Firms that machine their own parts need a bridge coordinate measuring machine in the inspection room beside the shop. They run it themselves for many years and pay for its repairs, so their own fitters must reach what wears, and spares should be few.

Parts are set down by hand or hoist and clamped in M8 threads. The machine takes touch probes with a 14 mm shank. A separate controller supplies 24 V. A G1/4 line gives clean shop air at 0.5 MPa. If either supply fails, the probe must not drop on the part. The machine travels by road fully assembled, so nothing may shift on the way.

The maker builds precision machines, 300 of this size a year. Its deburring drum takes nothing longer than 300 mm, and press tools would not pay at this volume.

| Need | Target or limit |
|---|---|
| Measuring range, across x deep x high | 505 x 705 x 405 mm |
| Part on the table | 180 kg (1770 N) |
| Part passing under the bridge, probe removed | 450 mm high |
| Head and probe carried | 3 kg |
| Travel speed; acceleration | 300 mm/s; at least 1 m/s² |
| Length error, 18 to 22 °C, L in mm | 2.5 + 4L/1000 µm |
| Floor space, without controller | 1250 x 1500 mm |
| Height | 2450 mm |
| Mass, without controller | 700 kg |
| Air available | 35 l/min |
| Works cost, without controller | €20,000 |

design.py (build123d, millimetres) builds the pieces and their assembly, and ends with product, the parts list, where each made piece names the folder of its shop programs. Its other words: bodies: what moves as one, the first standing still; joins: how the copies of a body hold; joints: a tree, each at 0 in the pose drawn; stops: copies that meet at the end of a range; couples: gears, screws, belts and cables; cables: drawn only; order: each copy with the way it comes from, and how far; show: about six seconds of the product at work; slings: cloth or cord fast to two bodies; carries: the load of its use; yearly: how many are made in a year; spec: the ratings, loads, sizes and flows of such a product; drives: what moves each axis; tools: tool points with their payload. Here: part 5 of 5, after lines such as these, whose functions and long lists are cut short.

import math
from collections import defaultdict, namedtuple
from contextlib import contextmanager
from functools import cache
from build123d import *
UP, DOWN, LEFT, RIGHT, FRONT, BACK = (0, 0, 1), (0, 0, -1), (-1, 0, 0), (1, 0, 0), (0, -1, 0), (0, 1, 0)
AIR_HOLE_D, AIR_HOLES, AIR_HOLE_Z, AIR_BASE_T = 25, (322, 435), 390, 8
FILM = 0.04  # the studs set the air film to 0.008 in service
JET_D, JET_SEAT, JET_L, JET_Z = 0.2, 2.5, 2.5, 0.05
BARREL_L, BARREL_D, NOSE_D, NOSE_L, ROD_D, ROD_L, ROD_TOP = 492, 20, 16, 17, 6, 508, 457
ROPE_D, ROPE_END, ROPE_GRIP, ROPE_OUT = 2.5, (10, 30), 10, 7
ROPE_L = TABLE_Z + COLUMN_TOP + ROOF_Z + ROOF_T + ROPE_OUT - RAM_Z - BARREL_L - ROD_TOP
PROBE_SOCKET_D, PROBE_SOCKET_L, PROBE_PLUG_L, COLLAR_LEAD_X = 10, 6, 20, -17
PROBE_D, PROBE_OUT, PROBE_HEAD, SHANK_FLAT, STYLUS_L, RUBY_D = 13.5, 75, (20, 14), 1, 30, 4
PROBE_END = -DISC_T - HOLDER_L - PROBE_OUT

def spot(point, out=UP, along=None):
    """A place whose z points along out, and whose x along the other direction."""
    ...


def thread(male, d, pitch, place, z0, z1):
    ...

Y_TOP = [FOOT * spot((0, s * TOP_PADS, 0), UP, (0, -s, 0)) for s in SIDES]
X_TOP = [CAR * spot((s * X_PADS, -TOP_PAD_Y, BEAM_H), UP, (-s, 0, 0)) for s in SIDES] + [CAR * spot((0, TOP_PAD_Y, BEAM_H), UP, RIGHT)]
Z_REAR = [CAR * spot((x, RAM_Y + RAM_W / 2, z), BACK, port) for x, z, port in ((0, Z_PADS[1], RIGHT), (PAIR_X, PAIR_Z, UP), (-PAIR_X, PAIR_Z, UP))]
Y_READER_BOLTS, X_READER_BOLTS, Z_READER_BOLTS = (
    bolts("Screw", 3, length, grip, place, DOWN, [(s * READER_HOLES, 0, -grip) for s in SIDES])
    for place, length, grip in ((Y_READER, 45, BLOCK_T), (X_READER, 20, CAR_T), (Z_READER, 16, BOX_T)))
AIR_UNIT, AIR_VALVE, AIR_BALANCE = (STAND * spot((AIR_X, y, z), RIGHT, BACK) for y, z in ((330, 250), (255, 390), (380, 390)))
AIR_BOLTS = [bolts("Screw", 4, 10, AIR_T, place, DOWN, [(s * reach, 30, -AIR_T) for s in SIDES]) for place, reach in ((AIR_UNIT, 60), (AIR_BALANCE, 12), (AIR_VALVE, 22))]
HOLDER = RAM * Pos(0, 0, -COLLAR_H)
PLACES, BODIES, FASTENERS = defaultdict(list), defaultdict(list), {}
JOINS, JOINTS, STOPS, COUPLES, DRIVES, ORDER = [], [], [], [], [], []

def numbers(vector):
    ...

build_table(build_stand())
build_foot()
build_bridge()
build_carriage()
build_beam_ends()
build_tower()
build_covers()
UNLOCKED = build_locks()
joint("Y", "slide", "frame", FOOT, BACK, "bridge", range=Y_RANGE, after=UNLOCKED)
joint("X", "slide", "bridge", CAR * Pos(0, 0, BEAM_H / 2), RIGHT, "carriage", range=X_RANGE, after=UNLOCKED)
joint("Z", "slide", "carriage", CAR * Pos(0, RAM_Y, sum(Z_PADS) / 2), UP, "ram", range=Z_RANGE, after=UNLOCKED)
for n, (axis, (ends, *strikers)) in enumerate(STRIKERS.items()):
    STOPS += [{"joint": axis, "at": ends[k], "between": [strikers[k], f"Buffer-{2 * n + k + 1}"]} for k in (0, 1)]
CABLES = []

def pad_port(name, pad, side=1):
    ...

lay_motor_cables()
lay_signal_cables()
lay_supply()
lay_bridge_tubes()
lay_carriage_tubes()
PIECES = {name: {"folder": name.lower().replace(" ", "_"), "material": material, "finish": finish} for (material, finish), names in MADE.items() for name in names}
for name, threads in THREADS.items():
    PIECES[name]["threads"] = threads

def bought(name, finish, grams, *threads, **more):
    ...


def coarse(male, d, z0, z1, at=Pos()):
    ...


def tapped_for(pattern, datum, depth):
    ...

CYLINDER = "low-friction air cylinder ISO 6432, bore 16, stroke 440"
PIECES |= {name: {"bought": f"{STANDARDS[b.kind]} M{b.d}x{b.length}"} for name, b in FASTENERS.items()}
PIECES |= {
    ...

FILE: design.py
    "Cylinder": bought(CYLINDER, "stainless steel", 200, thread(True, NOSE_D, 1.5, Pos(0, 0, -BARREL_L), -NOSE_L, 0), coarse(False, 5, -5, 0, spot((0, BARREL_D / 2, -6), BACK))),
    "Piston rod": bought(CYLINDER, "stainless steel", 120, coarse(True, ROD_D, -20, 0)),
    "Balance rope": bought("stainless wire rope 2.5, with swaged M6 socket and M6 stud, 3 kN", "stainless steel", 32, coarse(False, ROD_D, -ROPE_GRIP, 2), coarse(True, ROD_D, ROPE_L - 30, ROPE_L)),
    "Air unit": bought("air service unit G1/4: shut-off valve, 5 um and 0.3 um filters, regulator, gauge", "#4b4f55 paint", 1100, *tapped_for(AIR_BOLTS[0], AIR_UNIT, AIR_BASE_T)),
    "Air valve": bought("2/2 solenoid valve G1/8, 24 V 2 W, with non-return valve and pressure switch", "#4b4f55 paint", 320, *tapped_for(AIR_BOLTS[2], AIR_VALVE, AIR_BASE_T)),
    "Balance regulator": bought("precision regulator G1/8 with gauge and pressure switch", "#4b4f55 paint", 260, *tapped_for(AIR_BOLTS[1], AIR_BALANCE, AIR_BASE_T)),
    "Air receiver": bought("air receiver 0.75 l, 16 bar, G1/4, with feet", "stainless steel", 740),
    "Small grommet": bought("grommet for a 25 hole in 4 mm sheet", "black rubber", 3, material="rubber"),
    "Large grommet": bought("grommet for a 50 hole in 5 mm sheet", "black rubber", 7, material="rubber"),
    "Cable bush": bought("strain relief bush for a 3 mm lead in a 9 hole", "black rubber", 1, material="rubber"),
    "Tube bush": bought("strain relief bush for a 4 mm tube in a 9 hole", "black rubber", 1, material="rubber"),
    **{name: bought("cable tie 4.6 x 200", "black plastic", 1, material="PA6", flexible=True) for name in ("Y arm tie", "X arm tie", "Y tray tie", "X tray tie", "Post tie")},
    "Carrier plug": bought("ribbed tube plug 34 x 77", "black plastic", 18, material="LDPE"),
    **{name: bought("pleated bellows strip, 54 high, 20 folds", "black rubber", 40, material="fabric", flexible=True) for name in ("Bellows", "Right bellows")},
    "Probe": bought("touch-trigger probe, 13.5 body, 75 long, on a 14 shank with shoulder and flat", "blackened steel", 120, thread(False, 2, 0.4, Pos(), PROBE_END, PROBE_END + 4)),
    "Probe socket": bought("keyed probe socket M10 x 1, 5 poles", "chrome", 5, *[thread(True, PROBE_SOCKET_D, 1, Pos(), *zs) for zs in ((-PROBE_SOCKET_L, 0), (2, PROBE_SOCKET_L))]),
    "Probe plug": bought("keyed angled probe plug with M10 x 1 ring, 5 poles", "black plastic", 8, thread(False, PROBE_SOCKET_D, 1, Pos(), 2, PROBE_SOCKET_L + 0.5)),
    "Stylus": bought("stylus M2 x 30 with 4 mm ruby ball", "stainless steel", 0.9, thread(True, 2, 0.4, Pos(), 0, 3)),
    "Thumb screw": bought("knurled thumb screw M4 x 10", "stainless steel", 8, coarse(True, 4, 0, 10)),
}

product = {
    "name": "Bridge coordinate measuring machine",
    "yearly": 300,
    "pieces": PIECES,
    "bodies": dict(BODIES),
    "joins": JOINS,
    "joints": JOINTS,
    "stops": STOPS,
    "couples": COUPLES,
    "drives": DRIVES,
    "slings": [["Bellows-1", "bridge", "carriage"], ["X chain-1", "bridge", "carriage"], ["Y chain-1", "frame", "bridge"]],
    "tools": [{"on": "Probe holder-1", "at": numbers((HOLDER * Pos(0, 0, PROBE_END - STYLUS_L)).position), "payload_kg": 3}],
    "carries": [{"on": ["Table-1"], "newtons": 1770}],
    # The controller stands in a cabinet of its own; its cables plug into the six sockets of the Y cover.
    # 24 V, 15 A motor rail, from the controller through its stop button's contactor: one servo amplifier for each of X, Y and Z
    #   (4 A rated, 8 A peak), by a 6 mm cable from motor sockets 1, 2 and 3 with two 0.5 mm2 cores, the encoder's 5 V pair and its signals.
    #   The stop button makes the amplifiers brake at peak current, and opens the contactor 0.2 s later (stop category 1). Whenever the
    #   contactor is open, a power cut too, its break contacts close each motor over 0.5 ohm, which stops the bridge within 40 mm.
    # 24 V, 0.3 A brake output, cut by the same contactor: the Z motor's spring brake, by two more cores of the Z motor's cable;
    #   once released, the brake is held at 12 V and gives off 1.8 W.
    # 24 V, 0.5 A sensor rail: by a 24-core trunk from each signal socket to a junction board (bridge, carriage, table), fused there.
    #   It feeds the six limit switches and the two pressure switches (10 mA each), which go to the controller's inputs.
    # 5 V, 0.5 A, from the converter on each board: the three scale readers (80 mA each), whose RS-422 pairs go to the counters.
    # The three Pt100 sensors and the probe's contact pass through the boards to their inputs; the air valve (24 V, 2 W) takes its
    #   output over the probe pair of the table's board. A fourth Pt100, laid on the workpiece, plugs into the controller.
    # The three boards are alike, so the sockets that a body has no use for stay empty. Each kind of lead has its own number of poles:
    #   probe 2, switch 3, Pt100 4 (three wires and the screen), scale 8.
    # The controller opens the air valve once the balance pressure is there, and closes the contactor once the bearings have theirs.
    # Air, 0.4 MPa at 25 l/min: service unit, valve, receiver, foot manifold, then the rail pads, the carriage's manifold and the ram's pads;
    #   a second line runs from the balance regulator to the cylinder in the ram, set between 0.22 and 0.39 MPa for no to full payload.
    "cables": CABLES,
    "order": ORDER,
    "show": [
        {"move": {name: value for name, value in UNLOCKED.items() if "bolt" in name}, "seconds": 0.5},
        {"move": {name: value for name, value in UNLOCKED.items() if "bolt" not in name}, "seconds": 0.8},
        {"move": {"Z": 380}, "seconds": 1.3},
        {"move": {"X": 380, "Y": 300}, "seconds": 1.4},
        {"move": {"Z": 20}, "seconds": 1.3},
        {"move": {"X": 150, "Y": -300, "Z": 120}, "seconds": 2},
        {"move": {"Z": 8}, "seconds": 0.6},
        {"move": {"X": -80, "Y": 0, "Z": 200}, "seconds": 1.1},
    ],
    "spec": {"grams": 607000, "size": [None, None, 2185], "volts": 24, "mates": [["Table insert-1", "M8"]],
             "flows": [{"of": "air", "bar": 4, "bore": JET_D, "in": numbers((pad_port(name, pad) * Pos(0, 0, -1)).position), "out": numbers((pad * Pos(0, 0, FILM + JET_Z / 2)).position)}
                       for name, pad in (("Rail pad", Y_TOP[0]), ("Air pad", X_TOP[2]), ("Ram pad", Z_REAR[2]))]},
}
